Server operators replace failed disk drives from the cold aisle while the machine runs. They need a hot-swap tray that carries one 3.5-inch SAS or SATA drive into a front bay. It must guide the drive straight onto the backplane connector and free it again without tools. Once released, the front should offer a grip by itself. Changing the drive in its tray is bench work, where a screwdriver is acceptable.

The tray must not rattle. It must let cooling air through, continue the server's radio shielding across its front, and show the activity and fault lights. It works indoors at 10 to 35 °C. Any large plastic piece must be UL 94 V-0.

This is a middle-priced product, sold by the thousand, so cost matters, but a jammed tray costs more. The maker stamps sheet metal and moulds plastics. Its presses cannot coin sheet to a thinner section.

| Item | Target or limit |
|---|---|
| Volume | 200,000 a year |
| Drive | SFF-8301, 101.6 × 147 × 26.1 mm, 0.8 kg, 10 W; connector end free |
| Bay | 106 mm wide at the mouth, 105.6 between channels, 27 to 28 high |
| Mouth to drive's connector end, when home | 169.8 mm |
| Opening in bay's right wall, for a tray to bear on | starts 3 mm behind the mouth; 15 high, 10 long |
| Two light guides in left wall | 6.3 and 10.3 mm behind the mouth, 5.5 above the drive's base |
| Connector force | 45 N |
| Assisted travel, in and out | at least 4 mm |
| Hand force to seat | at most 20 N |
| Thumb force to release | at most 10 N |
| Pull on the shut front | 50 N |
| Projection from the mouth, shut | at most 6 mm |
| Gap between earth contacts round the front | at most 10 mm |
| Front open to air | at least 25% |
| Empty mass | at most 110 g |
| Life | 500 swaps |

The designer's answer:

**Two millimetres a side**

The bay fixes most of this. Between the channels there are 105.6 mm and the drive takes 101.6, so each side has 2 mm for structure, clearance and anything that stops rattling. The drive's connector end must stay open, so nothing can cross the back.

My first thought is a full tray with a floor. A 1 mm steel floor of 102 × 147 mm weighs 118 g, more than the whole allowance. Plastic side rails would be light, but they give no earth path from the drive to the bay. I choose an open steel U: two rails and a cross plate at the front. The drive closes the U when it is screwed in.

The rails are 1 mm DC01, zinc plated, 102.2 mm apart inside and 104.2 outside. That leaves 0.7 mm to each channel. An ordinary screw head is higher than that, so the drive screws are countersunk: 6-32 × 5/32 with an undercut 100° head, 6 across and 0.8 high. In a 6.2 mm sink the head lies 0.08 mm below the surface. This also sets the sheet, since 0.8 mm steel could not contain the head. The screw reaches about 3 mm into the drive.

Against rattle, each rail carries a leaf of 0.3 mm stainless 301. It is rooted outside, passes through a slot and stands inward at its tip. The drive pushes the tip flat, and the elbow then comes out through a window onto the bay wall. The leaves therefore do not drag when the tray is empty. I cannot coin a seat for the leaf, so it lies 0.3 mm proud of each rail, outside at its root and inside ahead of the slot, where it leaves exactly 101.6 mm. A drive on the wide side of its tolerance springs the U open slightly.

**45 N at the connector, 20 N at the hand**

A plain push and pull front would pass the whole 45 N to the hand. A lever is needed, and the bay's right wall has an opening to work against. I hinge a handle at that side on a vertical pin. Its nose reaches into the opening and pulls the tray in, and its heel pushes on the mouth to lever the tray out.

The nose bears about 8.5 mm from the pin and the handle's tip is 72 mm away, so 45 N becomes 45 × 8.5 / 72 = 5.3 N, or 6.3 N where the nose's arm reaches 10 mm. At 55° open the nose lies inside the tray's width and passes the mouth. The heel's tip then stands 4.7 mm further into the bay than the mouth's edge does when the tray is home. That is the stroke both ways.

The handle must stay shut under a 50 N pull yet open with a thumb. A friction detent cannot do both, because whatever resists 50 N needs 50 N to open. So a separate latch slides sideways, across the load. Its two bolts overlap two hooks on the handle by 2.1 mm, and it travels 3 mm. The latch spring is 0.32 mm music wire, 2.3 mm across with 18 active turns: 81,500 × 0.32⁴ / (8 × 1.98³ × 18) = 0.76 N/mm. It is squeezed by 4 mm at rest and 7 at full travel, which gives 3.1 to 5.4 N.

The worst pull is at the handle's tip, with the nose held by the bay: (50 × 72 + 50 × 8.5) / 70.9 = 57 N, or 28 N a bolt. Where its catch begins, the hook's web is 1.53 × 3.93 mm and sees 28 × 2.1 / 1.53 + 28 / 6 = 43 MPa. Each bolt lies in line with a barbed runner, which passes the load straight to the bezel.

The handle is PA6-GF30, because it turns on a steel pin and its nose rubs a steel edge at every swap. The bezel and latch are PC-ABS V0. A torsion spring of 0.5 mm stainless wire round the handle's sleeve gives roughly 12 N·mm shut and 5 open, enough to throw the handle out as a grip.

**Closing the front to radio noise, not to air**

Contact fingers cut from the frame's own sheet would be simplest. But 1 mm steel bent 0.7 mm over 8.4 mm gives 3 × 210,000 × 1 × 0.7 / (2 × 8.4²) = 3,100 MPa. Spring strip of 0.1 mm stainless 301 sees under 300 MPa. So a separate shield is clamped between bezel and cross plate, with 24 fingers above, 24 below and two at each side. The upper fingers stand 0.7 mm higher than the lower, because the drive's weight sinks the tray. Their arm is longer, 9.6 mm, which keeps them soft: bent by 1.5 mm at most, they see 3 × 190,000 × 0.1 × 1.5 / (2 × 9.6²) = 460 MPa, which hard-rolled 301 bears, as it yields near 1,000 MPa. Lugs on the frame stand 0.8 mm lower than the lower crests and 1.5 lower than the upper, and stop them being crushed.

The shield has 56 vents 4.6 mm square, about 42% of the front. The cross plate has larger windows behind them, and the bezel's upright ribs stand on the posts between. The windows in handle and latch are the narrowest place, at about 810 mm² of 105.2 × 26.1, or 29%. Ten watts at a 12 K rise need 0.7 l/s, which passes there at under 1 m/s.

The status lights enter from the bay's left wall. A clear PC light pipe in the latch turns them to two lenses in its face.

**What 200,000 a year asks of the shapes**

Frame and shield come from progressive dies: one thickness each, and windows that run right round a bend or stay clear of it. The leaves are formed on a multi-slide, with bends of at least 1.2 mm, four times their thickness. The four plastic pieces are injection moulded, mostly with 0.5° draft. Bezel and handle need three slides each, and the latch two. The springs are coiled, and the label is cut from PET film.

I buy the pivot, a 2 × 26 mm coiled spring pin. It is tight in the bezel's 2.0 mm bores and free in the handle's 2.4. I also buy three 2.2 × 8 thread-forming bezel screws and the four drive screws, which are packed loose.

**Building it**

1. Thread the leaves through the plated frame, set them on their pegs and spot-weld them.
2. Press the light pipe into the latch and add its spring. Enter the latch 4.2 mm toward the hinge, then slide it back until its barbs click in.
3. Fit the handle with its torsion spring, and press in the pin from below.
4. Lay the shield on the bezel's dowels, set the frame on them, and drive the screws from between the rails.
5. Stick on the label.

**Against the brief**

- Volume: the tooling chosen suits it, but its output is still to be worked out; piece cost not costed.
- Indoors at 10 to 35 °C: met. The plastics stand in the inlet air, and PC-ABS softens only at about 90 °C.
- Drive: met. The holes are on the standard pattern and the rails end level with the connector end.
- Bay width: met, with 0.4 mm a side both at the bezel and at the leaves' roots.
- Guiding: whether the connector's lead-in takes up that side play is to be checked.
- Bay height: met narrowly. With the tray centred, the lugs clear a 27 mm bay by 0.1 mm, and in a 28 mm bay the lower fingers are pressed only 0.2. The die must hold the lugs within 27 mm overall, or they jam.
- Position when home, wall opening and light guides: met. The nose bears 3 mm behind the mouth, so the drive ends at 3 + 166.8 = 169.8 mm. The nose is 13.2 high in the 15 mm opening, and the ports face the guides. Brightness is to be tested.
- Assisted travel: met, 4.7 mm.
- Rattle: to be tested. The leaves press on both sides of the bay only once a drive is fitted.
- Force to seat: not shown, about 18 N at the handle's tip. That is (45 + 16) × 10 / 72 = 8.5 N for the connector and an estimated 16 N of drag from leaves, fingers and weight, and 9.5 N to push the latch aside, with friction of 0.3 on its 35° ramps and on its slide. Before the handle takes hold, the upper fingers wedge under the roof of a 27 mm bay at up to 40°. That takes 2.8 × tan(40° + 17°) = 4.3 N in place of their 1.5 N of sliding drag, so the bare push reaches about 19 N. That is too near 20 N for an estimated drag, which must be measured, and the fingers' slopes eased if it is higher.
- Thumb force: met by calculation, 0.76 × 6.1 + 2 × 0.3 × 45 × 10 / 70.9 = 8.4 N with the bolts loaded by the connector.
- 50 N pull: not yet shown on the handle, with 43 MPa in the hook and 50 × 12 / 8 / 1.62 = 46 MPa in the bar across its window. Moist PA6-GF30 breaks at roughly 100 MPa, but the sums leave out the hook's sharp inner corner, which needs a radius, and any give at the bar's ends. It is to be tested there and on the latch's own bar, which is of weaker PC-ABS.
- Projection: met, 4.2 mm at the heel.
- Earth contacts: met by calculation, 8.6 mm between the side fingers and at worst 3.4 + 6.1 = 9.5 round an upper corner, with the tray sunk and pushed 0.4 aside. The hard case is a drive in a 28 mm bay. The lower row gives 24 × 190,000 × 2.9 × 0.1³ / (4 × 8.4³) = 5.6 N/mm, so half the drive, 3.9 N, sinks it by 0.7 mm, and upper fingers of the same height would hang 0.3 clear of the roof. The upper crests therefore stand 14.9 mm above the tray's middle. Even with the lower lugs on the floor the roof is at 28 - 13.4 = 14.6, so they are pressed 0.3, with 3.7 × 0.3 = 1.1 N along the row. That is light, and is to be tried with a drive in a 28 mm bay.
- Open front: met, 29%.
- Mass: met, about 90 g.
- V-0: specified for bezel, handle and latch; the grades bought must carry it at walls of about 1 mm.
- 500 swaps: to be tested, above all nose wear and finger set.

Some weak spots stay open. Until a drive braces them, the rails are tender: 3 N sideways at a tip gives about 190 MPa at the corner slots, enough to bend soft steel. Those slots must leave more metal, or a packing piece must brace the rails. The spot welds go through the zinc and leave small bare marks, which need sealing unless the buyer agrees to them. The latch's runners strain about 2.4% as they snap in, which they do only once, but more where the latch's bar stiffens their roots. That peak must be worked out, and the barbs lowered if PC-ABS cannot take it.

design.py (build123d, millimetres) builds the pieces and their assembly, and ends with product, the parts list, where each made piece names the folder of its shop programs. Its other words: bodies: what moves as one, the first standing still; joins: how the copies of a body hold; joints: a tree, each at 0 in the pose drawn; after: joints that move first; holds_by: the pair that keeps a setting, or hand, or load; flexible: thin and springy; stops: copies that meet at the end of a range; springs: their two ends; order: each copy with the way it comes from, and how far; show: about six seconds of the product at work; stands: false if it is held, hung or bolted down; mounted: what a wall, door or bench holds; part_of: the larger machine; yearly: how many are made in a year; spec: the ratings, loads, sizes and flows of such a product; turn: leaves its place by turning; tools: tool points with their payload.

FILE: design.py
"""3.5-inch hot-swap drive tray: a steel U with a finger shield, a bezel, a cam handle and a sliding latch.

x runs across the front, y into the bay, and each large piece is drawn about the tray's middle plane, z = 0.
"""
from math import cos, degrees, radians, sin, tan

from build123d import *


DRAFT = 0.5
PLAY = 0.2
STANDING = (Align.CENTER, Align.CENTER, Align.MIN)

# Drive, SFF-8301: side holes 6-32 UNC. Its four screws are packed loose, and fitted with the drive. They are drive-tray screws,
# 6-32 x 5/32 with an undercut 100 degree head 6 across and 0.8 high, which lies 0.1 under the rail's face
DRIVE_W, HEIGHT, DRIVE_PITCH, DRIVE_HOLE_UP, DRIVE_HOLE_END = 101.6, 26.1, 101.6, 6.35, 28.5
DRIVE_HOLE_D, SINK_D, SINK_ANGLE = 4.5, 6.2, 100  # the hole is wide, so that a land stays under the cone

# The bay is the server maker's own, taken as 106 wide at its mouth and 105.6 between its channels. The slot for the cam's nose
# begins 3 behind the mouth, so that the heel levers the tray out by 4.7; two light guides end in the latch-side wall

# Frame
FRAME_T, FRAME_R = 1, 1
RAIL_IN = DRIVE_W / 2 + 0.3
RAIL_OUT = RAIL_IN + FRAME_T
TAIL_H, STEP_Y, RAIL_END = 19.8, 97, 147.5
RAIL_LOW = -HEIGHT / 2  # level with the drive's base
TIP_R, STEP_R, CUT_R, NECK_R = 2, 1.5, 0.5, 0.4
PLATE_Y, PLATE_H, NECK_Y = -4.4, 23.6, -1.5  # the cross plate's front face and height; the rails rise behind NECK_Y
RAIL_EDGE = [(NECK_Y, -PLATE_H / 2, NECK_R), (NECK_Y, RAIL_LOW, NECK_R), (RAIL_END, RAIL_LOW, TIP_R), (RAIL_END, RAIL_LOW + TAIL_H, TIP_R),
             (STEP_Y, RAIL_LOW + TAIL_H, CUT_R), (STEP_Y, -RAIL_LOW, STEP_R), (NECK_Y, -RAIL_LOW, NECK_R), (NECK_Y, PLATE_H / 2, NECK_R)]
DRIVE_HOLES = [(RAIL_END - DRIVE_HOLE_END - k * DRIVE_PITCH, RAIL_LOW + DRIVE_HOLE_UP) for k in (0, 1)]
LEAF_Z, PASS_Y, PASS_W = RAIL_LOW + 10.5, 87, 2.6
SIDE_FINGER_Z, SIDE_FINGER_W = 6.4, 4.2
CORNER_SLOT_X, CORNER_SLOT_Y, CORNER_SLOT_H = 49, 2.5, SIDE_FINGER_W + 0.6  # under each side finger its window runs on round the corner
RAIL_WINDOWS = [  # from y, to y, middle z, height, corner radius
    (50, 75.5, LEAF_Z, 9.2, 1),  # the leaf's elbow
    (PASS_Y - PASS_W / 2, PASS_Y + PASS_W / 2, LEAF_Z, 9.2, CUT_R),  # the leaf passes through
]
RELIEF_D, RELIEF_PITCH, RELIEF_ROW = 1.1, 3.3, 5.3  # small holes round the leaf's seat
BRIDGE_Y, SEAT_Y = 77.5, 90
RELIEFS = [(y + k * RELIEF_PITCH, LEAF_Z + row * RELIEF_ROW) for y, columns, rows in [
    (BRIDGE_Y, (0, 1, 2), (-1, 0, 1)), (BRIDGE_Y, (0.5, 1.5), (-0.5, 0.5)), (SEAT_Y, range(5), (-1, 1)),
    (SEAT_Y, (0.5, 1.5, 2.5), (-0.5, 0.5)), (SEAT_Y, (4,), (-1 / 3, 1 / 3))] for k in columns for row in rows]
TAIL_Z = RAIL_LOW + TAIL_H / 2
GAUGE_HOLES = [
    (57, RAIL_LOW + 3.2, 2.6), (131.5, RAIL_LOW + 4, 2.6), *[(143, TAIL_Z + z, 2.4) for z in (-5.7, 5.7)],
    *[(138, TAIL_Z + z, RELIEF_D) for z in (-5.7, 0, 5.7)], *[(y, TAIL_Z, RELIEF_D) for y in (141.6, 145.2)],
]
LUG_W, LUG_R, LUG_TIP_R, LUG_TOP, LUG_END = 2.2, 0.5, 0.8, 13.4, -1  # guards that keep the fingers from being crushed

# Vents in shield and cross plate, 42% of the front; the bezel's ribs, screws and dowels stand on the posts between them
VENT, VENT_R, VENT_WEB, VENT_ROWS, POST_W, MIDDLE_POST_W = 4.6, 0.6, 0.4, 4, 2, 5.4
VENT_PITCH = VENT + VENT_WEB
POST_X = MIDDLE_POST_W / 2 + 3 * VENT_PITCH - VENT_WEB + POST_W / 2
PLATE_WINDOWS = [  # middle x, columns of vents
    (s * (POST_X + side * (POST_W + columns * VENT_PITCH - VENT_WEB) / 2), columns) for s in (1, -1) for side, columns in ((-1, 3), (1, 4))]
PLATE_WINDOW_H = VENT_ROWS * VENT_PITCH - VENT_WEB
SCREW_X = (-41.5, 0, 41.5)
SCREW_D, SCREW_L, SCREW_HOLE, PILOT_D = 2.2, 8, 2.6, 1.85
DOWEL_D, DOWEL_L, DOWEL_HOLE = 2, 1.4, 2.1
DOWELS = [(-46.2, 0, DOWEL_HOLE + 0.6), (45.2, 6.5, DOWEL_HOLE)]  # x, z, and the length of its hole

# Strips are given by their middle line: two coordinates and, at a bend, the inside radius
FRAME_PATH = [(-RAIL_IN - FRAME_T / 2, RAIL_END), *[(s * (RAIL_IN + FRAME_T / 2), PLATE_Y + FRAME_T / 2, FRAME_R) for s in (-1, 1)],
              (RAIL_IN + FRAME_T / 2, RAIL_END)]
LUG_PATH = [(PLATE_Y + FRAME_T / 2, PLATE_H / 2 - 1), (PLATE_Y + FRAME_T / 2, LUG_TOP - FRAME_T / 2, LUG_R), (LUG_END, LUG_TOP - FRAME_T / 2)]

# Rail spring, x outward from the rail's inner face: the drive presses its tip flat, and the elbow then bears on the bay
# It lies on the rail's faces, not in coined seats, and the open U springs apart for a wide drive
LEAF_T, LEAF_W, LEAF_R = 0.3, 8.4, 1.2
LEAF_CORNER = 0.8  # clipped, as a hand reaches the tip
JOGGLE = FRAME_T + LEAF_T
LEAF_PATH = [(FRAME_T + LEAF_T / 2, 103), (FRAME_T + LEAF_T / 2, PASS_Y + JOGGLE / 2, LEAF_R), (-LEAF_T / 2, PASS_Y - JOGGLE / 2, LEAF_R),
             (-LEAF_T / 2, 74, LEAF_R), (0.9, 65.5, 3), (-4.8, 52)]
PEG_Y, PEG_D = (92.5, 99), 1.8  # half-sheared from the rail and flush with the leaf, which they locate for welding
LEAF_HOLE_D = PEG_D + 0.1

# Label, on the latch-side rail
LABEL_L, LABEL_H, LABEL_R, LABEL_T, LABEL_Y, LABEL_Z = 27, 13.5, 1, 0.1, 31.5, 4.5

# Finger shield
SHIELD_T, SHIELD_R, SIDE_R = 0.1, 0.4, 0.6
RECESS = 0.9  # for the fingers, in the bezel
PANEL_Y, FLANGE_Z = PLATE_Y - SHIELD_T / 2, HEIGHT / 2 - RECESS + SHIELD_T / 2
FINGERS, ROW_W, FINGER_W = 24, 100, 2.9
FINGER_PITCH = (ROW_W - FINGER_W) / (FINGERS - 1)
FOLD_Y, FLANGE_Y, CREST_Y, KNEE_Y, CREST_Z = -14.6, -14, -6.2, -1.8, 14.2
FINGER_PATH = [(PANEL_Y, 0), (PANEL_Y, FLANGE_Z, SHIELD_R), (FOLD_Y, FLANGE_Z, SHIELD_R), (FOLD_Y, FLANGE_Z + 1, SHIELD_R),
               (CREST_Y, CREST_Z + SHIELD_T / 2, 6), (KNEE_Y, 12.9, SHIELD_R), (KNEE_Y, 12)]
# The upper fingers stand higher, on a longer arm, and still reach the roof of a 28 mm bay when a drive sets the lower lugs on its floor
UPPER_PATH = [*FINGER_PATH[:4], (-5, 14.9 + SHIELD_T / 2, 2), *FINGER_PATH[5:]]
# The side fingers' tips duck into the corner slots, ahead of the drive
SIDE_PATH = [(ROW_W / 2, PANEL_Y), (50.8, PANEL_Y, SIDE_R), (50.8, -7, SIDE_R), (52, -7, SIDE_R), (53.8, -2.7, 1.5), (52, 0.2)]
SLOT_W, SLOT_Y = 2.2, (-10.7, -5.4)  # in the flange, under each gap
KEY_X, KEY_W, KEY_Y = [k * FINGER_PITCH for k in (-5, 4, 11)], 2.2, -13.4  # the bezel's keys locate the flanges
LUG_X, LUG_NOTCH_Y = [k * FINGER_PITCH for k in (-10, -3, 3, 10)], -5
NOTCH_W = 2.7

# Bezel
BEZEL_W, SIDE_DRAFT = 105.2, 1
BEZEL_BACK, BEZEL_FRONT = PLATE_Y - SHIELD_T, -18.6
RECESS_Y, EAR_Y, EAR_R = -15, -21.5, 5
ROOM_H, ROOM_LEFT, ROOM_Y, ROOM_R = 20.6, -49.3, -12, 0.5  # the room for latch and handle
WALL, RIB, RIB_X, BOSS_D = 1.7, 1.3, (-POST_X, SCREW_X[1], POST_X), 4.6
CAM_ROOM_Y, SIDE_NOTCH_Y, SIDE_NOTCH_H = -9.2, -7.6, 18
PIVOT = Vector(45.7, -18.3)

# Pivot pin: a coiled spring pin, ISO 8751, tight in both ears and free in the handle
PIN_D, PIN_L, PIN_BORE, PIN_CHAMFER = 2, 26, 1.2, 0.15
HUB_BORE = 2.4  # between the ears the pin, drawn at its nominal size, springs back to its free 2.13 to 2.28

# Handle and latch share one face and one bevelled window
FACE_Y, FACE_BACK, EDGE_R = -20.4, BEZEL_FRONT - PLAY, 0.4
WINDOW_H, WINDOW_MOUTH = 12, 15
WINDOW_LAND = 0.9  # the bevel ends in a land that fills
SEAM_X, WINDOW_END, BAR_X, BAR_W, BAR_T = -26.3, 31, 11.9, 3, 1.8
HEEL_X, HEEL_ANGLE, HEEL_TIP, HEEL_END, HEEL_R, HEEL_BLEND = 32, 20, 48.8, 52.2, 0.3, 6
SWING, OVERTRAVEL = 55, 0.5  # the handle's tip goes this far past the latched place, so that the latch can spring back
SPINE_T, SPINE_Y, SPINE_STEP_X = 1.5, -12.8, 36  # two ribs behind the face, which step in toward the hub
CATCH, CATCH_Y, CATCH_LAND, RAMP_ANGLE = 2.1, -14.6, 0.3, 35  # the latch's two bolts lie in front of the handle's two hooks
HOOK_X, HOOK_T, HOOK_LEAD = SEAM_X + CATCH + 2 * PLAY, 1.6, 1.1  # the hooks' tapered backs centre the handle's tip in the bezel
NOSE_X, NOSE_TIP, NOSE_Y, NOSE_FRONT, NOSE_H = 52, 55.7, -15.1, -19.3, 13.2  # the nose hooks into the server's own bay wall
CORE_AT, CORE_D, SLEEVE_D = (49.6, -17.9), 2.5, 4.5  # the hub's coring, and the spring's arbor
LATCH_LEFT, RIDGE_W, RIDGE_TOP_W, RIDGE_Y, TRAVEL = -49.5, 5, 3.6, -22.2, 3
ARROW_H, ARROW_W, ARROW_DEEP = 6, 2.5, 0.6
RIDGE_CORE_W, RIDGE_CORE_H = 1.8, 23
RUNNER_X, RUNNER_T, RUNNER_Y, ROOT_R = (-46, -26.7), 1.2, -8.6, 0.3
RUNNER_OUT = ROOM_H / 2 - PLAY
BARB, BARB_LAND, BARB_Y, BARB_X = 0.8, 1, -11.6, (-45, RUNNER_X[1])  # the ends of the barbs' grooves stop the latch
GROOVE_Z = RUNNER_OUT + BARB + 0.3

# Light pipe: the activity and fault lenses, in the latch
LENS_X, LENS_Z, PIPE_D = (-42.8, -40.6), -7.5, 1.4
PIPE_Y, PIPE_R, PIPE_PORT_D = (-16, -12), 2.8, 2.1  # each limb turns to a port in the bezel's side, which faces the bay's light guide
PIPE_TIGHT, TIE_L, TIE_T, DIVIDER_L = 0.08, 1.2, 1, 2  # the tie is its shoulder, and a divider between the ports shuts it in
LENS_HOLE_D, CRUSH_RIBS, CRUSH_W = 1.5, 3, 0.15  # each hole clears its lens, and only its crush ribs are tight on it

COIL_D, COIL_WIRE, COIL_TURNS, COIL_L, COIL_FREE = 2.3, 0.32, 18, 12, 16
COIL_Y, COIL_Z = FACE_BACK + COIL_D / 2 + PLAY / 2, RUNNER_OUT - RUNNER_T - COIL_D / 2 - 0.1
POCKET_T, HOOD_T = 1, 1.1
TORSION_WIRE, TORSION_R, TORSION_PITCH, TORSION_TURNS, TORSION_PRELOAD = 0.5, 2.75, 0.6, 4, 100
LEG_ANGLES = (-97, 60)  # where the handle's leg and the bezel's leg leave the coil
BEZEL_LEG = 10  # it lies across the edge of the bezel's floor, and runs on into the air passage
TORSION_WRAP = 360 * TORSION_TURNS + LEG_ANGLES[1] - LEG_ANGLES[0]


def way(angle):
    return Vector(cos(radians(angle)), sin(radians(angle)))


def side_x(y):
    """The bezel's half width, which falls toward the front."""
    return BEZEL_W / 2 - (BEZEL_BACK - y) * tan(radians(SIDE_DRAFT))


def on_heel(offset, x=None, y=None, facing=-90 - HEEL_ANGLE):
    """The point at x, or at y, of a line at this offset from the pivot, which runs along the heel unless it faces another way."""
    n = way(facing)
    if y is None:
        return x, PIVOT.Y + (offset - n.X * (x - PIVOT.X)) / n.Y
    return PIVOT.X + (offset - n.Y * (y - PIVOT.Y)) / n.X, y


# At full swing the nose's back lies on a slope of the bezel's floor; heel and nose's flank stay clear
STOP = [on_heel(NOSE_Y - PIVOT.Y, y=y, facing=90 + SWING) for y in (ROOM_Y, CAM_ROOM_Y)]
STOP_X = STOP[0][0]
EAR_CENTRE = Vector(side_x(EAR_Y + EAR_R) - EAR_R, EAR_Y + EAR_R)
HEEL_IN = (EAR_CENTRE - PIVOT).dot(way(SWING - 90 - HEEL_ANGLE)) + EAR_R + PLAY / 2
FLANK = CAM_ROOM_Y - PIVOT.Y - 0.3
CAM = [(42.3, -23), (42.4, NOSE_Y, 2.5),
       (*on_heel(FLANK, y=NOSE_Y, facing=90 - SWING), 0.5), (*on_heel(FLANK, x=NOSE_TIP, facing=90 - SWING), 0.5),
       (NOSE_TIP, NOSE_FRONT, 0.5), (NOSE_X - 0.4, NOSE_FRONT, 0.5), (50.2, -21.4, 3), (46.5, -21.6, 0.5), (46.5, -24.3)]

# The handle's leg of the torsion spring is as long as it takes to reach the heel
LEG_SLANT = radians(LEG_ANGLES[0] + 90 + HEEL_ANGLE)
LEGS = ((HEEL_IN + NOSE_H / 2 * tan(radians(DRAFT)) - TORSION_WIRE / 2 - TORSION_R * cos(LEG_SLANT)) / sin(LEG_SLANT), BEZEL_LEG)
TORSION_RISE = TORSION_PITCH * TORSION_WRAP / 360
LEG_ROOTS = (way(LEG_ANGLES[0]) * TORSION_R, way(LEG_ANGLES[1]) * TORSION_R + Vector(0, 0, TORSION_RISE))
LEG_TIPS = (LEG_ROOTS[0] + way(LEG_ANGLES[0] - 90) * LEGS[0], LEG_ROOTS[1] + way(LEG_ANGLES[1] + 90) * LEGS[1])


def from_front(y):
    """A sketch plane at y, with x and z as its axes, whose normal points to the front."""
    return Plane.XZ.offset(-y)


def span(u0, u1, v0, v1, radius=0, mode=Mode.ADD):
    """Draws a rectangle between these limits in the current sketch."""
    with Locations(((u0 + u1) / 2, (v0 + v1) / 2)):
        if radius:
            RectangleRounded(u1 - u0, v1 - v0, radius, mode=mode)
        else:
            Rectangle(u1 - u0, v1 - v0, mode=mode)


def strip(path, plane, thickness, width):
    """Sheet bent along a path that lies in the plane."""
    with BuildPart() as sheet:
        with BuildLine(plane) as middle:
            FilletPolyline([p[:2] for p in path], radius=[p[2] + thickness / 2 for p in path[1:-1]])
        with BuildSketch(Plane(middle.line @ 0, x_dir=plane.z_dir, z_dir=middle.line % 0)):
            Rectangle(width, thickness)
        sweep()
    return sheet.part


def outline(corners):
    """A face through corners, each with its radius if it is rounded."""
    with BuildSketch() as shape:
        with BuildLine():
            FilletPolyline([c[:2] for c in corners], radius=[c[2] if len(c) > 2 else 0 for c in corners], close=True)
        make_face()
    return shape.sketch


def window(x0, x1):
    """The bevelled opening in the face of handle and latch."""
    half = [(FACE_Y, WINDOW_MOUTH / 2), (FACE_BACK - WINDOW_LAND, WINDOW_H / 2), (FACE_BACK, WINDOW_H / 2)]
    with BuildPart() as opening:
        with BuildSketch(Plane.YZ.offset(x0)):
            Polygon(*[(y, -z) for y, z in half], *half[::-1], align=None)
        extrude(amount=x1 - x0)
    return opening.part


def fixing_holes():
    """Draws the holes for the bezel's screws and dowels in the current sketch."""
    with Locations([(x, 0) for x in SCREW_X]):
        Circle(SCREW_HOLE / 2)
    for x, z, length in DOWELS:
        with Locations((x, z)):
            if length > DOWEL_HOLE:
                SlotOverall(length, DOWEL_HOLE)
            else:
                Circle(DOWEL_HOLE / 2)


def make_frame():
    with BuildPart() as frame:
        add(strip(FRAME_PATH, Plane.XY, FRAME_T, HEIGHT))
        with BuildSketch(Plane.YZ):
            add(outline([(PLATE_Y, -PLATE_H / 2), *RAIL_EDGE, (PLATE_Y, PLATE_H / 2)]))
            for y0, y1, z, h, r in RAIL_WINDOWS:
                span(y0, y1, z - h / 2, z + h / 2, r, Mode.SUBTRACT)
            with Locations(RELIEFS):
                Circle(RELIEF_D / 2, mode=Mode.SUBTRACT)
        extrude(amount=RAIL_OUT, both=True, mode=Mode.INTERSECT)
        with BuildSketch(Plane.YZ):
            for y, z, d in GAUGE_HOLES:
                with Locations((y, z)):
                    Circle(d / 2)
        extrude(amount=RAIL_OUT, mode=Mode.SUBTRACT)
        with Locations([Plane((s * RAIL_OUT, y, z), z_dir=(s, 0, 0)) for s in (1, -1) for y, z in DRIVE_HOLES]):
            CounterSinkHole(DRIVE_HOLE_D / 2, SINK_D / 2, 2 * FRAME_T, SINK_ANGLE)
        with Locations([Plane((s * RAIL_IN, y, LEAF_Z), z_dir=(s, 0, 0)) for s in (1, -1) for y in PEG_Y]):
            Cylinder(PEG_D / 2, FRAME_T + LEAF_T, align=STANDING)
            Cylinder(PEG_D / 2, LEAF_T, align=STANDING, mode=Mode.SUBTRACT)
        with BuildSketch(from_front(PLATE_Y)):
            for x, columns in PLATE_WINDOWS:
                with Locations((x, 0)):
                    RectangleRounded(columns * VENT_PITCH - VENT_WEB, PLATE_WINDOW_H, CUT_R)
            fixing_holes()
        extrude(amount=-FRAME_T, mode=Mode.SUBTRACT)
        with BuildPart(mode=Mode.PRIVATE) as slot:
            with BuildSketch(Plane.XY.offset(-CORNER_SLOT_H / 2)):
                span(CORNER_SLOT_X, RAIL_OUT + 1, PLATE_Y - 1, CORNER_SLOT_Y)
            extrude(amount=CORNER_SLOT_H)
            fillet(slot.edges().filter_by(Axis.X).group_by(Axis.Y)[-1] + slot.edges().filter_by(Axis.Y).group_by(Axis.X)[0], CUT_R)
        with Locations([Location((0, 0, s * SIDE_FINGER_Z), (0, turn, 0)) for s in (1, -1) for turn in (0, 180)]):
            add(slot.part, mode=Mode.SUBTRACT)
        with BuildPart(mode=Mode.PRIVATE) as lug:
            add(strip(LUG_PATH, Plane.YZ, FRAME_T, LUG_W))
            fillet(lug.edges().filter_by(Axis.Z).group_by(Axis.Y)[-1], LUG_TIP_R)
        with Locations([Location((x, 0, 0), (0, turn, 0)) for x in LUG_X for turn in (0, 180)]):
            add(lug.part)
    return frame.part


def make_rail_spring():
    with BuildPart() as leaf:
        add(strip(LEAF_PATH, Plane.XY, LEAF_T, LEAF_W))
        corners = leaf.edges().filter_by(lambda edge: abs(edge.length - LEAF_T) < 0.001).sort_by(Axis.Y)
        chamfer(corners[:2] + corners[-2:], LEAF_CORNER)
        with Locations(Plane.YZ), Locations([(y, 0) for y in PEG_Y]):
            Hole(LEAF_HOLE_D / 2)
    return leaf.part


def make_label():
    with BuildPart() as label:
        with BuildSketch():
            RectangleRounded(LABEL_L, LABEL_H, LABEL_R)
        extrude(amount=LABEL_T)
    return label.part

def shield_half(path):
    """Half of the shield, drawn as the upper half, with its fingers along this path."""
    with BuildPart() as half:
        # Panel and flange, and the fingers folded back over the flange
        add(strip([*FINGER_PATH[:2], (FLANGE_Y, FLANGE_Z)], Plane.YZ, SHIELD_T, ROW_W))
        finger = strip([(FLANGE_Y, FLANGE_Z), *path[2:]], Plane.YZ, SHIELD_T, FINGER_W)
        with GridLocations(FINGER_PITCH, 0, FINGERS, 1):
            add(finger)
        with BuildSketch(Plane.XY.offset(FLANGE_Z)):
            with Locations((0, sum(SLOT_Y) / 2)), GridLocations(FINGER_PITCH, 0, FINGERS - 1, 1):
                Rectangle(SLOT_W, SLOT_Y[1] - SLOT_Y[0])
        extrude(amount=SHIELD_T, both=True, mode=Mode.SUBTRACT)
        with Locations([(x, KEY_Y + PLAY, FLANGE_Z) for x in KEY_X]):
            Box(NOTCH_W, 3, 6, align=(Align.CENTER, Align.MAX, Align.CENTER), mode=Mode.SUBTRACT)
        with BuildSketch(Plane.XY.offset(FLANGE_Z + SHIELD_R)):
            for x in LUG_X:
                span(x - NOTCH_W / 2, x + NOTCH_W / 2, LUG_NOTCH_Y, 0)
        extrude(amount=3, mode=Mode.SUBTRACT)
        with Locations([(x, KNEE_Y, FLANGE_Z) for x in LUG_X]):
            Box(NOTCH_W, 2, 2, mode=Mode.SUBTRACT)
        side = strip(SIDE_PATH, Plane.XY.offset(SIDE_FINGER_Z), SHIELD_T, SIDE_FINGER_W)
        add([side, side.mirror(Plane.YZ)])
    return half.part


def make_shield():
    upper, lower = shield_half(UPPER_PATH), shield_half(FINGER_PATH).mirror(Plane.XY)
    with BuildPart() as shield:
        add([upper, lower])
        with BuildSketch(from_front(PANEL_Y)):
            for x, columns in PLATE_WINDOWS:
                with Locations((x, 0)), GridLocations(VENT_PITCH, VENT_PITCH, columns, VENT_ROWS):
                    RectangleRounded(VENT, VENT, VENT_R)
            fixing_holes()
        extrude(amount=SHIELD_T, both=True, mode=Mode.SUBTRACT)
    return shield.part

def make_bezel():
    top, room, edge, cam_wall = HEIGHT / 2, ROOM_H / 2, BEZEL_W / 2, SCREW_X[2]
    step, seat = SEAM_X - 0.5, FACE_BACK + OVERTRAVEL  # behind the handle the front stands back, and stops it
    with BuildPart() as bezel:
        with BuildSketch():
            add(outline([(-edge, BEZEL_BACK), (-side_x(BEZEL_FRONT), BEZEL_FRONT), (step, BEZEL_FRONT), (step, seat),
                         on_heel(HEEL_IN - OVERTRAVEL, y=seat), on_heel(HEEL_IN - OVERTRAVEL, y=EAR_Y),
                         (side_x(EAR_Y), EAR_Y, EAR_R), (edge, BEZEL_BACK)]))
        extrude(amount=top, both=True)
        # Recesses for the finger rows, with their keys
        with BuildSketch(Plane.XY.offset(top), Plane.XY.offset(RECESS - top)):
            span(-ROW_W / 2 - PLAY, ROW_W / 2 + PLAY, RECESS_Y, BEZEL_BACK)
            for x in KEY_X:
                span(x - KEY_W / 2, x + KEY_W / 2, RECESS_Y, KEY_Y, mode=Mode.SUBTRACT)
        extrude(amount=-RECESS, mode=Mode.SUBTRACT)
        fillet(bezel.edges().filter_by(Axis.X).group_by(Axis.Y)[-1].sort_by(SortBy.LENGTH)[-2:], SHIELD_R + 0.1)
        # From the front: the room for latch and handle, and the slope down to where the cam swings
        for left, floor in ((ROOM_LEFT, ROOM_Y), (STOP_X - RIB / 2, CAM_ROOM_Y)):
            with BuildSketch(from_front(EAR_Y)):
                span(left, edge + 1, -room, room, ROOM_R)
            extrude(amount=EAR_Y - floor, taper=DRAFT, mode=Mode.SUBTRACT)
        with BuildSketch():
            Polygon(*STOP, (STOP_X - RIB, CAM_ROOM_Y), (STOP_X - RIB, ROOM_Y), align=None)
        extrude(amount=room, both=True)
        # From the back: the air passage, the coring behind the floor, the grooves for the latch's barbs, and notches for the side fingers
        with BuildSketch(from_front(BEZEL_BACK)):
            span(WALL - edge, cam_wall - RIB / 2, -room, room, ROOM_R)
        extrude(amount=BEZEL_BACK - ROOM_Y, taper=DRAFT, mode=Mode.SUBTRACT)
        with BuildSketch(from_front(BEZEL_BACK)):
            span(cam_wall + RIB / 2, STOP_X - RIB / 2, -room, room, ROOM_R)
        extrude(amount=BEZEL_BACK - ROOM_Y - WALL, taper=DRAFT, mode=Mode.SUBTRACT)
        with BuildSketch(from_front(BEZEL_BACK)):
            span(BARB_X[0] - TRAVEL - 0.05, BARB_X[1] + 0.05, -GROOVE_Z, GROOVE_Z)
        extrude(amount=BEZEL_BACK - BARB_Y, taper=DRAFT, mode=Mode.SUBTRACT)
        with BuildSketch(from_front(BEZEL_BACK)):
            span(STOP_X + RIB / 2, edge + 1, -SIDE_NOTCH_H / 2, SIDE_NOTCH_H / 2, ROOM_R)
            span(-edge - 1, ROOM_LEFT, -SIDE_NOTCH_H / 2, SIDE_NOTCH_H / 2)
        extrude(amount=BEZEL_BACK - SIDE_NOTCH_Y, taper=DRAFT, mode=Mode.SUBTRACT)
        # Ribs, screw bosses and dowels
        with BuildSketch(from_front(ROOM_Y)):
            with Locations([(x, 0) for x in RIB_X]):
                Rectangle(RIB, ROOM_H + 1)
            span(ROOM_LEFT - WALL - 0.5, RIB_X[0], -RIB / 2, RIB / 2)
        extrude(amount=ROOM_Y - BEZEL_BACK, taper=DRAFT)
        with BuildSketch(from_front(ROOM_Y)):
            with Locations([(x, 0) for x in SCREW_X]):
                Circle(BOSS_D / 2)
        extrude(amount=ROOM_Y - BEZEL_BACK, taper=DRAFT)
        with BuildSketch(from_front(BEZEL_BACK)), Locations([(x, 0) for x in SCREW_X]):
            Circle(PILOT_D / 2)
        extrude(amount=BEZEL_BACK - ROOM_Y, taper=DRAFT, mode=Mode.SUBTRACT)
        with BuildSketch(from_front(ROOM_Y)), Locations([dowel[:2] for dowel in DOWELS]):
            Circle(DOWEL_D / 2 + (BEZEL_BACK - ROOM_Y) * tan(radians(DRAFT)))
        extrude(amount=ROOM_Y - BEZEL_BACK - DOWEL_L, taper=DRAFT)
        chamfer(bezel.edges().group_by(Axis.Y)[-1], PLAY)
        # A shelf shuts the latch spring into its pocket
        with BuildSketch(from_front(ROOM_Y)):
            span(ROOM_LEFT - 1, ROOM_LEFT + COIL_L - TRAVEL - 0.5, COIL_Z - RIB / 2, COIL_Z + RIB / 2)
        extrude(amount=ROOM_Y - (COIL_Y + COIL_D / 2 + PLAY), taper=DRAFT)
        # The light ports and their divider
        with Locations((ROOM_LEFT, sum(PIPE_Y) / 2, LENS_Z)):
            Box(2 * DIVIDER_L, PIPE_Y[1] - PIPE_Y[0], RIB)
        with BuildSketch(Plane.YZ.offset(-edge)), Locations([(y, LENS_Z) for y in PIPE_Y]):
            Circle(PIPE_PORT_D / 2)
        extrude(amount=edge + ROOM_LEFT + DIVIDER_L, mode=Mode.SUBTRACT)
        with Locations(PIVOT):
            Hole(PIN_D / 2)
    return bezel.part


def rib(plan, section):
    """A rib behind the handle's face, from its outlines as seen from above and from the front; it tapers toward the back."""
    with BuildPart() as web:
        with BuildSketch(from_front(SPINE_Y)):
            Polygon(*section, align=None)
        extrude(amount=SPINE_Y - min(y for _, y in plan), dir=(0, -1, 0))
        draft(web.faces() - web.faces().filter_by(Axis.Y), from_front(FACE_BACK), -DRAFT)
        with BuildSketch():
            Polygon(*plan, align=None)
        extrude(amount=HEIGHT, both=True, mode=Mode.INTERSECT)
    return web.part


def make_handle():
    tip, sill = SEAM_X + PLAY / 2, WINDOW_H / 2
    hub_end, in_hub, hub_sill = ROOM_H / 2 - PLAY - 0.1, PIVOT.X - 1.5, NOSE_H / 2 - SPINE_T - 0.1
    ramp_end = tip + (SPINE_Y - CATCH_Y) * tan(radians(RAMP_ANGLE))
    spine = [(HOOK_X + HOOK_T / 2, sill), (WINDOW_END, sill), (SPINE_STEP_X, hub_sill), (PIVOT.X, hub_sill)]
    with BuildPart() as handle:
        # The face and its heel
        with BuildSketch():
            add(outline([(tip, FACE_BACK), (tip, FACE_Y), (HEEL_X, FACE_Y, HEEL_BLEND), (HEEL_TIP, FACE_Y - (HEEL_TIP - HEEL_X) * tan(radians(HEEL_ANGLE))),
                         on_heel(HEEL_IN, x=HEEL_END), on_heel(HEEL_IN, y=FACE_BACK)]))
        extrude(amount=HEIGHT / 2)
        draft(handle.faces().sort_by_distance(PIVOT + Vector(0, 0, HEIGHT / 4))[0], Plane.XY, DRAFT)
        fillet(handle.edges().sort_by(Axis.X)[-1], HEEL_R)
        fillet(handle.edges().group_by(Axis.Z)[-1].sort_by_distance((0, FACE_Y, 0))[0], EDGE_R)
        add(window(tip, WINDOW_END), mode=Mode.SUBTRACT)
        add(rib([(tip, FACE_BACK), on_heel(HEEL_IN + 0.5, y=FACE_BACK), on_heel(HEEL_IN + 0.5, x=in_hub), (in_hub, NOSE_Y - 1),
                 (WINDOW_END, SPINE_Y), (tip, SPINE_Y)], [*spine, *[(x, z + SPINE_T) for x, z in spine[::-1]]]))
        # The hook lies behind the latch's bolt, and its ramp runs right to its edge
        add(rib([(HOOK_X, FACE_BACK), (HOOK_X + HOOK_T, FACE_BACK), (HOOK_X + HOOK_T - 0.1, SPINE_Y), (ramp_end, SPINE_Y), (tip, CATCH_Y), (HOOK_X, CATCH_Y)],
                [(tip - 1, sill), (BAR_X, sill), (BAR_X, hub_end), (tip - 1, hub_end)]))
        with BuildSketch(Plane.YZ.offset(tip)):
            Polygon((CATCH_Y + CATCH_LAND, hub_end), (SPINE_Y, hub_end - HOOK_LEAD), (SPINE_Y, hub_end), align=None)
        extrude(amount=HOOK_X + HOOK_T - tip, mode=Mode.SUBTRACT)
        mirror(about=Plane.XY)
        with Locations((BAR_X, FACE_BACK + BAR_T / 2, 0)):
            Box(BAR_W, BAR_T, WINDOW_H + SPINE_T)
        with Locations((HOOK_X + HOOK_T / 2, (CATCH_Y + SPINE_Y) / 2, 0)):
            Box(HOOK_T - 0.3, SPINE_Y - CATCH_Y, WINDOW_H + SPINE_T)  # ties the hooks
        # Hub and cam nose: the hub runs on down to the lower ear, and above it a sleeve carries the spring
        for length in (NOSE_H / 2, -hub_end):
            with BuildPart() as hub:
                with BuildSketch():
                    add(outline(CAM))
                extrude(amount=length)
                draft(hub.faces() - hub.faces().filter_by(Axis.Z), Plane(origin=(0, 0, 0), z_dir=(0, 0, length)), DRAFT)
        with BuildSketch(Plane.XY.offset(-hub_end)):
            span(NOSE_X, BEZEL_W, EAR_Y - 1, CAM_ROOM_Y)
        extrude(amount=hub_end - NOSE_H / 2, taper=DRAFT, mode=Mode.SUBTRACT)
        with BuildSketch(Plane.XY.offset(NOSE_H / 2)), Locations(PIVOT):
            Circle(SLEEVE_D / 2)
        extrude(amount=hub_end - NOSE_H / 2, taper=DRAFT)
        for end in (1, -1):
            with BuildSketch(Plane((*CORE_AT, end * hub_end), z_dir=(0, 0, -end))):
                Circle(CORE_D / 2)
            extrude(amount=hub_end - 1, taper=DRAFT, mode=Mode.SUBTRACT)
        with Locations(PIVOT):
            Hole(HUB_BORE / 2)
    return handle.part


def make_latch():
    right, ridge_x, seat = SEAM_X - PLAY / 2, LATCH_LEFT + 0.2 + RIDGE_TOP_W / 2, ROOM_LEFT + COIL_L
    bolt, ramp_y = SEAM_X + PLAY / 2 + CATCH, CATCH_Y - CATCH_LAND - (CATCH + PLAY) / tan(radians(RAMP_ANGLE))
    with BuildPart() as latch:
        with BuildSketch(from_front(FACE_BACK)):
            span(LATCH_LEFT + RIDGE_W, right, -HEIGHT / 2, HEIGHT / 2)
        extrude(amount=FACE_BACK - FACE_Y)
        fillet(latch.edges().filter_by(Axis.X).group_by(Axis.Y)[0], EDGE_R)
        add(window(LATCH_LEFT + RIDGE_W, right), mode=Mode.SUBTRACT)
        # Thumb ridge with its arrow, cored from behind
        with BuildSketch(from_front(FACE_BACK), from_front(FACE_Y)):
            span(LATCH_LEFT, LATCH_LEFT + RIDGE_W, -HEIGHT / 2, HEIGHT / 2)
        with BuildSketch(from_front(RIDGE_Y)), Locations((ridge_x, 0)):
            Rectangle(RIDGE_TOP_W, HEIGHT - 0.2)
        loft(ruled=True)
        fillet(latch.edges().group_by(Axis.Y)[0], EDGE_R)
        with BuildSketch(from_front(RIDGE_Y)), Locations((ridge_x, 0)):
            Polygon((-ARROW_W / 2, 0), (ARROW_W / 2, -ARROW_H / 2), (ARROW_W / 2, ARROW_H / 2), align=None)
        extrude(amount=-ARROW_DEEP, mode=Mode.SUBTRACT)
        with BuildSketch(from_front(FACE_BACK)), Locations((ridge_x + 0.2, 0)):
            Rectangle(RIDGE_CORE_W, RIDGE_CORE_H)
        extrude(amount=FACE_BACK - FACE_Y, mode=Mode.SUBTRACT)
        # Two runners, whose barbs snap into the bezel's grooves
        with BuildSketch(from_front(FACE_BACK)):
            span(*RUNNER_X, RUNNER_OUT - RUNNER_T, RUNNER_OUT)
            mirror(about=Plane.XZ)
        extrude(amount=FACE_BACK - RUNNER_Y, taper=DRAFT)
        fillet(latch.edges(Select.LAST).group_by(Axis.Y)[0].filter_by(Axis.X), ROOT_R)
        with BuildSketch(Plane.YZ.offset(BARB_X[0])):
            root = RUNNER_OUT - RUNNER_T / 2
            Polygon((BARB_Y, root), (RUNNER_Y, root), (BARB_Y + BARB_LAND, RUNNER_OUT + BARB), (BARB_Y, RUNNER_OUT + BARB), align=None)
            mirror(about=Plane.XZ)
        extrude(amount=BARB_X[1] - BARB_X[0])
        # Each runner ends in a bolt, so that the handle pulls in line with the barbs; the window's bar ties the two
        with BuildSketch(Plane.XY.offset(RUNNER_OUT - RUNNER_T), Plane.XY.offset(-RUNNER_OUT)):
            Polygon((right - BAR_W, FACE_BACK), (right, FACE_BACK), (right, ramp_y), (bolt, CATCH_Y - CATCH_LAND), (bolt, CATCH_Y), (right - BAR_W, CATCH_Y), align=None)
        extrude(amount=RUNNER_T)
        with Locations((right - BAR_W / 2, FACE_BACK + BAR_T / 2, 0)):
            Box(BAR_W, BAR_T, 2 * RUNNER_OUT - RUNNER_T)
        with BuildSketch(from_front(FACE_BACK)), Locations([(x, LENS_Z) for x in LENS_X]):
            Circle(LENS_HOLE_D / 2)
            with PolarLocations(LENS_HOLE_D / 2, CRUSH_RIBS, start_angle=-90):
                Rectangle(2 * CRUSH_W, CRUSH_W, mode=Mode.SUBTRACT)
            Circle((PIPE_D - PIPE_TIGHT) / 2)
        extrude(amount=FACE_BACK - FACE_Y, mode=Mode.SUBTRACT)
        # The spring's pocket, and opposite it a hood that shades the light pipe
        with BuildSketch(from_front(FACE_BACK)):
            floor = COIL_Z - COIL_D / 2 - 0.1
            span(RUNNER_X[0], seat + RIB, floor - POCKET_T, RUNNER_OUT - RUNNER_T / 2)
            span(RUNNER_X[0], seat, floor, RUNNER_OUT, mode=Mode.SUBTRACT)
        extrude(amount=-COIL_D)
        with BuildSketch(from_front(FACE_BACK)):
            span(RUNNER_X[0], seat + RIB, -floor, HOOD_T - floor)
        extrude(amount=FACE_BACK - PIPE_Y[1] - PIPE_D / 2, taper=DRAFT)
    return latch.part


def make_light_pipe():
    with BuildPart() as pipe:
        for x, y in zip(LENS_X, PIPE_Y):
            with BuildLine():
                FilletPolyline((x, FACE_Y), (x, y), (ROOM_LEFT + PLAY, y), radius=PIPE_R)
            with BuildSketch(from_front(FACE_Y)), Locations((x, 0)):
                Circle(PIPE_D / 2)
            sweep()
        with BuildSketch():
            span(*LENS_X, FACE_BACK, FACE_BACK + TIE_L)
        extrude(amount=TIE_T / 2, both=True)
    return pipe.part


def make_latch_spring():
    with BuildPart() as spring:
        with BuildSketch():
            Circle(COIL_D / 2)
            Circle(COIL_D / 2 - COIL_WIRE, mode=Mode.SUBTRACT)
        extrude(amount=COIL_L)
    return spring.part


def make_handle_spring():
    with BuildPart() as spring:
        with BuildSketch(Plane.XY.offset(-TORSION_WIRE / 2)):
            Circle(TORSION_R + TORSION_WIRE / 2)
            Circle(TORSION_R - TORSION_WIRE / 2, mode=Mode.SUBTRACT)
        extrude(amount=TORSION_RISE + TORSION_WIRE)
        for root, tip in zip(LEG_ROOTS, LEG_TIPS):
            with BuildSketch(Plane(root, z_dir=tip - root)):
                Circle(TORSION_WIRE / 2 - 0.005)
            extrude(amount=(tip - root).length)
    return spring.part


def make_pivot_pin():
    with BuildPart() as pin:
        Cylinder(PIN_D / 2, PIN_L)
        chamfer(pin.edges().filter_by(GeomType.CIRCLE), PIN_CHAMFER)
        Hole(PIN_BORE / 2)
    return pin.part


def make_screw():
    with BuildPart() as screw:
        with BuildSketch(Plane.XZ):
            Polygon((0, -SCREW_L), (0.2, -SCREW_L), (SCREW_D / 2, 0.8 * SCREW_D - SCREW_L), (SCREW_D / 2, 0), (2.1, 0), (2.1, 1.06), (1.4, 1.83), (0, 1.83), align=None)
        revolve(axis=Axis.Z)
    return screw.part


MID = CREST_Z
PRESSED = -degrees(OVERTRAVEL / (PIVOT.X - SEAM_X))
TORSION_AT = PIVOT + Vector(0, 0, MID + NOSE_H / 2 + TORSION_WIRE / 2)

if __name__ == "__main__":
    leaf, screw = make_rail_spring(), make_screw()
    assembly = Compound(children=[
        Location((0, 0, MID)) * make_frame(),  # Frame-1
        Location((RAIL_IN, 0, MID + LEAF_Z)) * leaf,  # Rail spring-1
        Location((-RAIL_IN, 0, MID + LEAF_Z), (0, 180, 0)) * leaf,  # Rail spring-2
        Location(Plane.YZ.shift_origin((0, LABEL_Y, MID + LABEL_Z)).offset(-RAIL_IN)) * make_label(),  # Label-1
        Location((0, 0, MID)) * make_shield(),  # Finger shield-1
        Location((0, 0, MID)) * make_bezel(),  # Bezel-1
        *[Location((x, PLATE_Y + FRAME_T, MID), (-90, 0, 0)) * screw for x in SCREW_X],  # Bezel screw
        Location((0, 0, MID)) * make_handle(),  # Handle-1
        Location((PIVOT.X, PIVOT.Y, MID)) * make_pivot_pin(),  # Pivot pin-1
        Location(TORSION_AT) * make_handle_spring(),  # Handle spring-1
        Location((0, 0, MID)) * make_latch(),  # Latch-1
        Location((0, 0, MID + LENS_Z)) * make_light_pipe(),  # Light pipe-1
        Location((ROOM_LEFT, COIL_Y, MID + COIL_Z), (0, 90, 0)) * make_latch_spring(),  # Latch spring-1
    ])

product = {
    "name": "3.5-inch hot-swap drive tray",
    "yearly": 200000,
    "part_of": "server",
    "stands": False,
    "mounted": ["Frame-1"],  # the rails slide in the bay's channels, and the cam's nose holds the tray in

    "pieces": {
        "Frame": {"folder": "frame", "material": "steel DC01", "finish": "zinc steel"},
        "Rail spring": {"folder": "rail_spring", "material": "stainless spring steel 301", "finish": "stainless steel", "flexible": True},
        "Label": {"folder": "label", "material": "PET", "finish": "white plastic"},
        "Finger shield": {"folder": "shield", "material": "stainless spring steel 301", "finish": "stainless steel", "flexible": True},
        "Bezel": {"folder": "bezel", "material": "PC-ABS V0", "finish": "black plastic"},
        "Handle": {"folder": "handle", "material": "PA6-GF30 V0", "finish": "black plastic"},
        "Latch": {"folder": "latch", "material": "PC-ABS V0", "finish": "black plastic"},
        "Light pipe": {"folder": "light_pipe", "material": "PC", "finish": "clear"},
        "Handle spring": {"folder": "handle_spring", "material": "stainless spring steel 301", "finish": "stainless steel", "flexible": True},
        "Latch spring": {"folder": "latch_spring", "material": "spring steel", "finish": "steel"},
        "Pivot pin": {"bought": "coiled spring pin 2 x 26, light duty", "material": "stainless steel 304", "finish": "stainless steel", "grams": 0.3},
        "Bezel screw": {"bought": "TAPPING 2.2x8"},
    },
    "bodies": {"tray": ["Frame-1"], "handle": ["Handle-1"], "latch": ["Latch-1", "Light pipe-1"]},
    "joins": [
        ["Frame-1", "Rail spring-1", "weld"], ["Frame-1", "Rail spring-2", "weld"],  # two spot welds at each end of the root, through the plating
        ["Label-1", "Frame-1", "glue"],
        ["Pivot pin-1", "Bezel-1", "press"], ["Light pipe-1", "Latch-1", "press"],
        ["Latch-1", "Bezel-1", "snap"],  # it snaps in once, and is then captive but slides
    ],
    "joints": [
        {"name": "latch", "type": "slide", "on": "tray", "moves": "latch", "at": [SEAM_X, FACE_BACK, MID], "axis": [-1, 0, 0], "range": [0, TRAVEL]},
        {"name": "handle", "type": "hinge", "on": "tray", "moves": "handle", "at": [PIVOT.X, PIVOT.Y, MID], "axis": [0, 0, 1], "range": [PRESSED, SWING],
         "after": {"latch": TRAVEL}, "holds_by": ["Latch-1", "Handle-1"]},  # the latch is slid only to open; it shuts by itself
    ],
    "stops": [
        {"joint": "latch", "at": 0, "between": ["Latch-1", "Bezel-1"]},
        {"joint": "latch", "at": TRAVEL, "between": ["Latch-1", "Bezel-1"]},
        {"joint": "handle", "at": PRESSED, "between": ["Handle-1", "Bezel-1"]},
        {"joint": "handle", "at": SWING, "between": ["Handle-1", "Bezel-1"]},
    ],
    "springs": [
        {"copy": "Latch spring-1", "from": ["tray", [ROOM_LEFT, COIL_Y, MID + COIL_Z]], "to": ["latch", [ROOM_LEFT + COIL_L, COIL_Y, MID + COIL_Z]]},
        {"copy": "Handle spring-1", "from": ["tray", list(TORSION_AT + LEG_TIPS[1])], "to": ["handle", list(TORSION_AT + LEG_TIPS[0])]},
    ],
    "order": [
        {"put": ["Frame-1"]},
        *[{"put": [f"Rail spring-{k}"], "from": [-s, 0, 0], "travel": 20,
           "turn": {"at": [s * (RAIL_IN + FRAME_T / 2), PASS_Y, MID], "axis": [0, 0, 1], "angle": -s * 90}} for k, s in ((1, 1), (2, -1))],
        {"group": "front", "steps": [
            {"put": ["Bezel-1"]},
            {"group": "slider", "steps": [{"put": ["Latch-1"]}, {"put": ["Light pipe-1"], "from": [0, 1, 0], "travel": 12},
                                          {"put": ["Latch spring-1"], "from": [0, 1, 0], "travel": 12}]},
            # The latch goes in toward the hinge, its spring at free length, and is slid against the spring until its barbs click in
            {"put": ["@slider"], "path": [[COIL_FREE - COIL_L + PLAY, 0, 0], [0, -15, 0]]},
            {"group": "lever", "steps": [{"put": ["Handle-1"]}, {"put": ["Handle spring-1"], "from": [0, 0, 1], "travel": 10}]},
            {"put": ["@lever"], "turn": {"at": [HOOK_X, CATCH_Y, MID], "axis": [0, 0, 1], "angle": -1.5}, "path": [[TRAVEL, 0, 0], [0, -20, 0]]},
            {"put": ["Pivot pin-1"], "from": [0, 0, -1], "travel": 30},
            {"put": ["Finger shield-1"], "from": [0, 1, 0], "travel": 15},
        ]},
        {"put": ["@front"], "from": [0, -1, 0], "travel": 10},
        {"put": ["Bezel screw-1", "Bezel screw-2", "Bezel screw-3"], "from": [0, 1, 0], "travel": 10},
        {"put": ["Label-1"], "from": [1, 0, 0], "travel": 10},
    ],

    "show": [
        {"move": {"latch": TRAVEL}, "seconds": 0.8},
        {"move": {"handle": 15}, "seconds": 0.4},
        {"move": {"latch": 0, "handle": SWING}, "seconds": 1.4},
        {"move": {"handle": 3}, "seconds": 2},
        {"move": {"handle": 0.2, "latch": CATCH + 0.1}, "seconds": 0.5},  # the ramp pushes the latch aside
        {"move": {"handle": 0}, "seconds": 0.3},
        {"move": {"latch": 0}, "seconds": 0.4},
    ],
    "spec": {
        "mates": [["Frame-1", "drive 3.5 bay"]],
        "swap": {"pull": [0, -1, 0], "grip": "Handle-1", "release": "latch", "tools": False},
        "air": {"in": [0, -1, 0], "watts": 10, "rise": 12},
        "size": [174, 110, 29], "grams": 90,
        "loads": [
            {"on": "Handle-1", "newtons": 45, "way": [0, 1, 0], "at": [NOSE_TIP - 1.5, NOSE_FRONT, MID]},  # the connector's mating force, on the cam
            {"on": "Handle-1", "newtons": 50, "way": [0, -1, 0], "at": [BAR_X, FACE_BACK, MID + WINDOW_H / 2]},  # a tug on the latched handle
            {"joint": "handle", "newtons": 30}, {"joint": "latch", "newtons": 30},  # a hand and a thumb, against the stops
        ],
    },
}
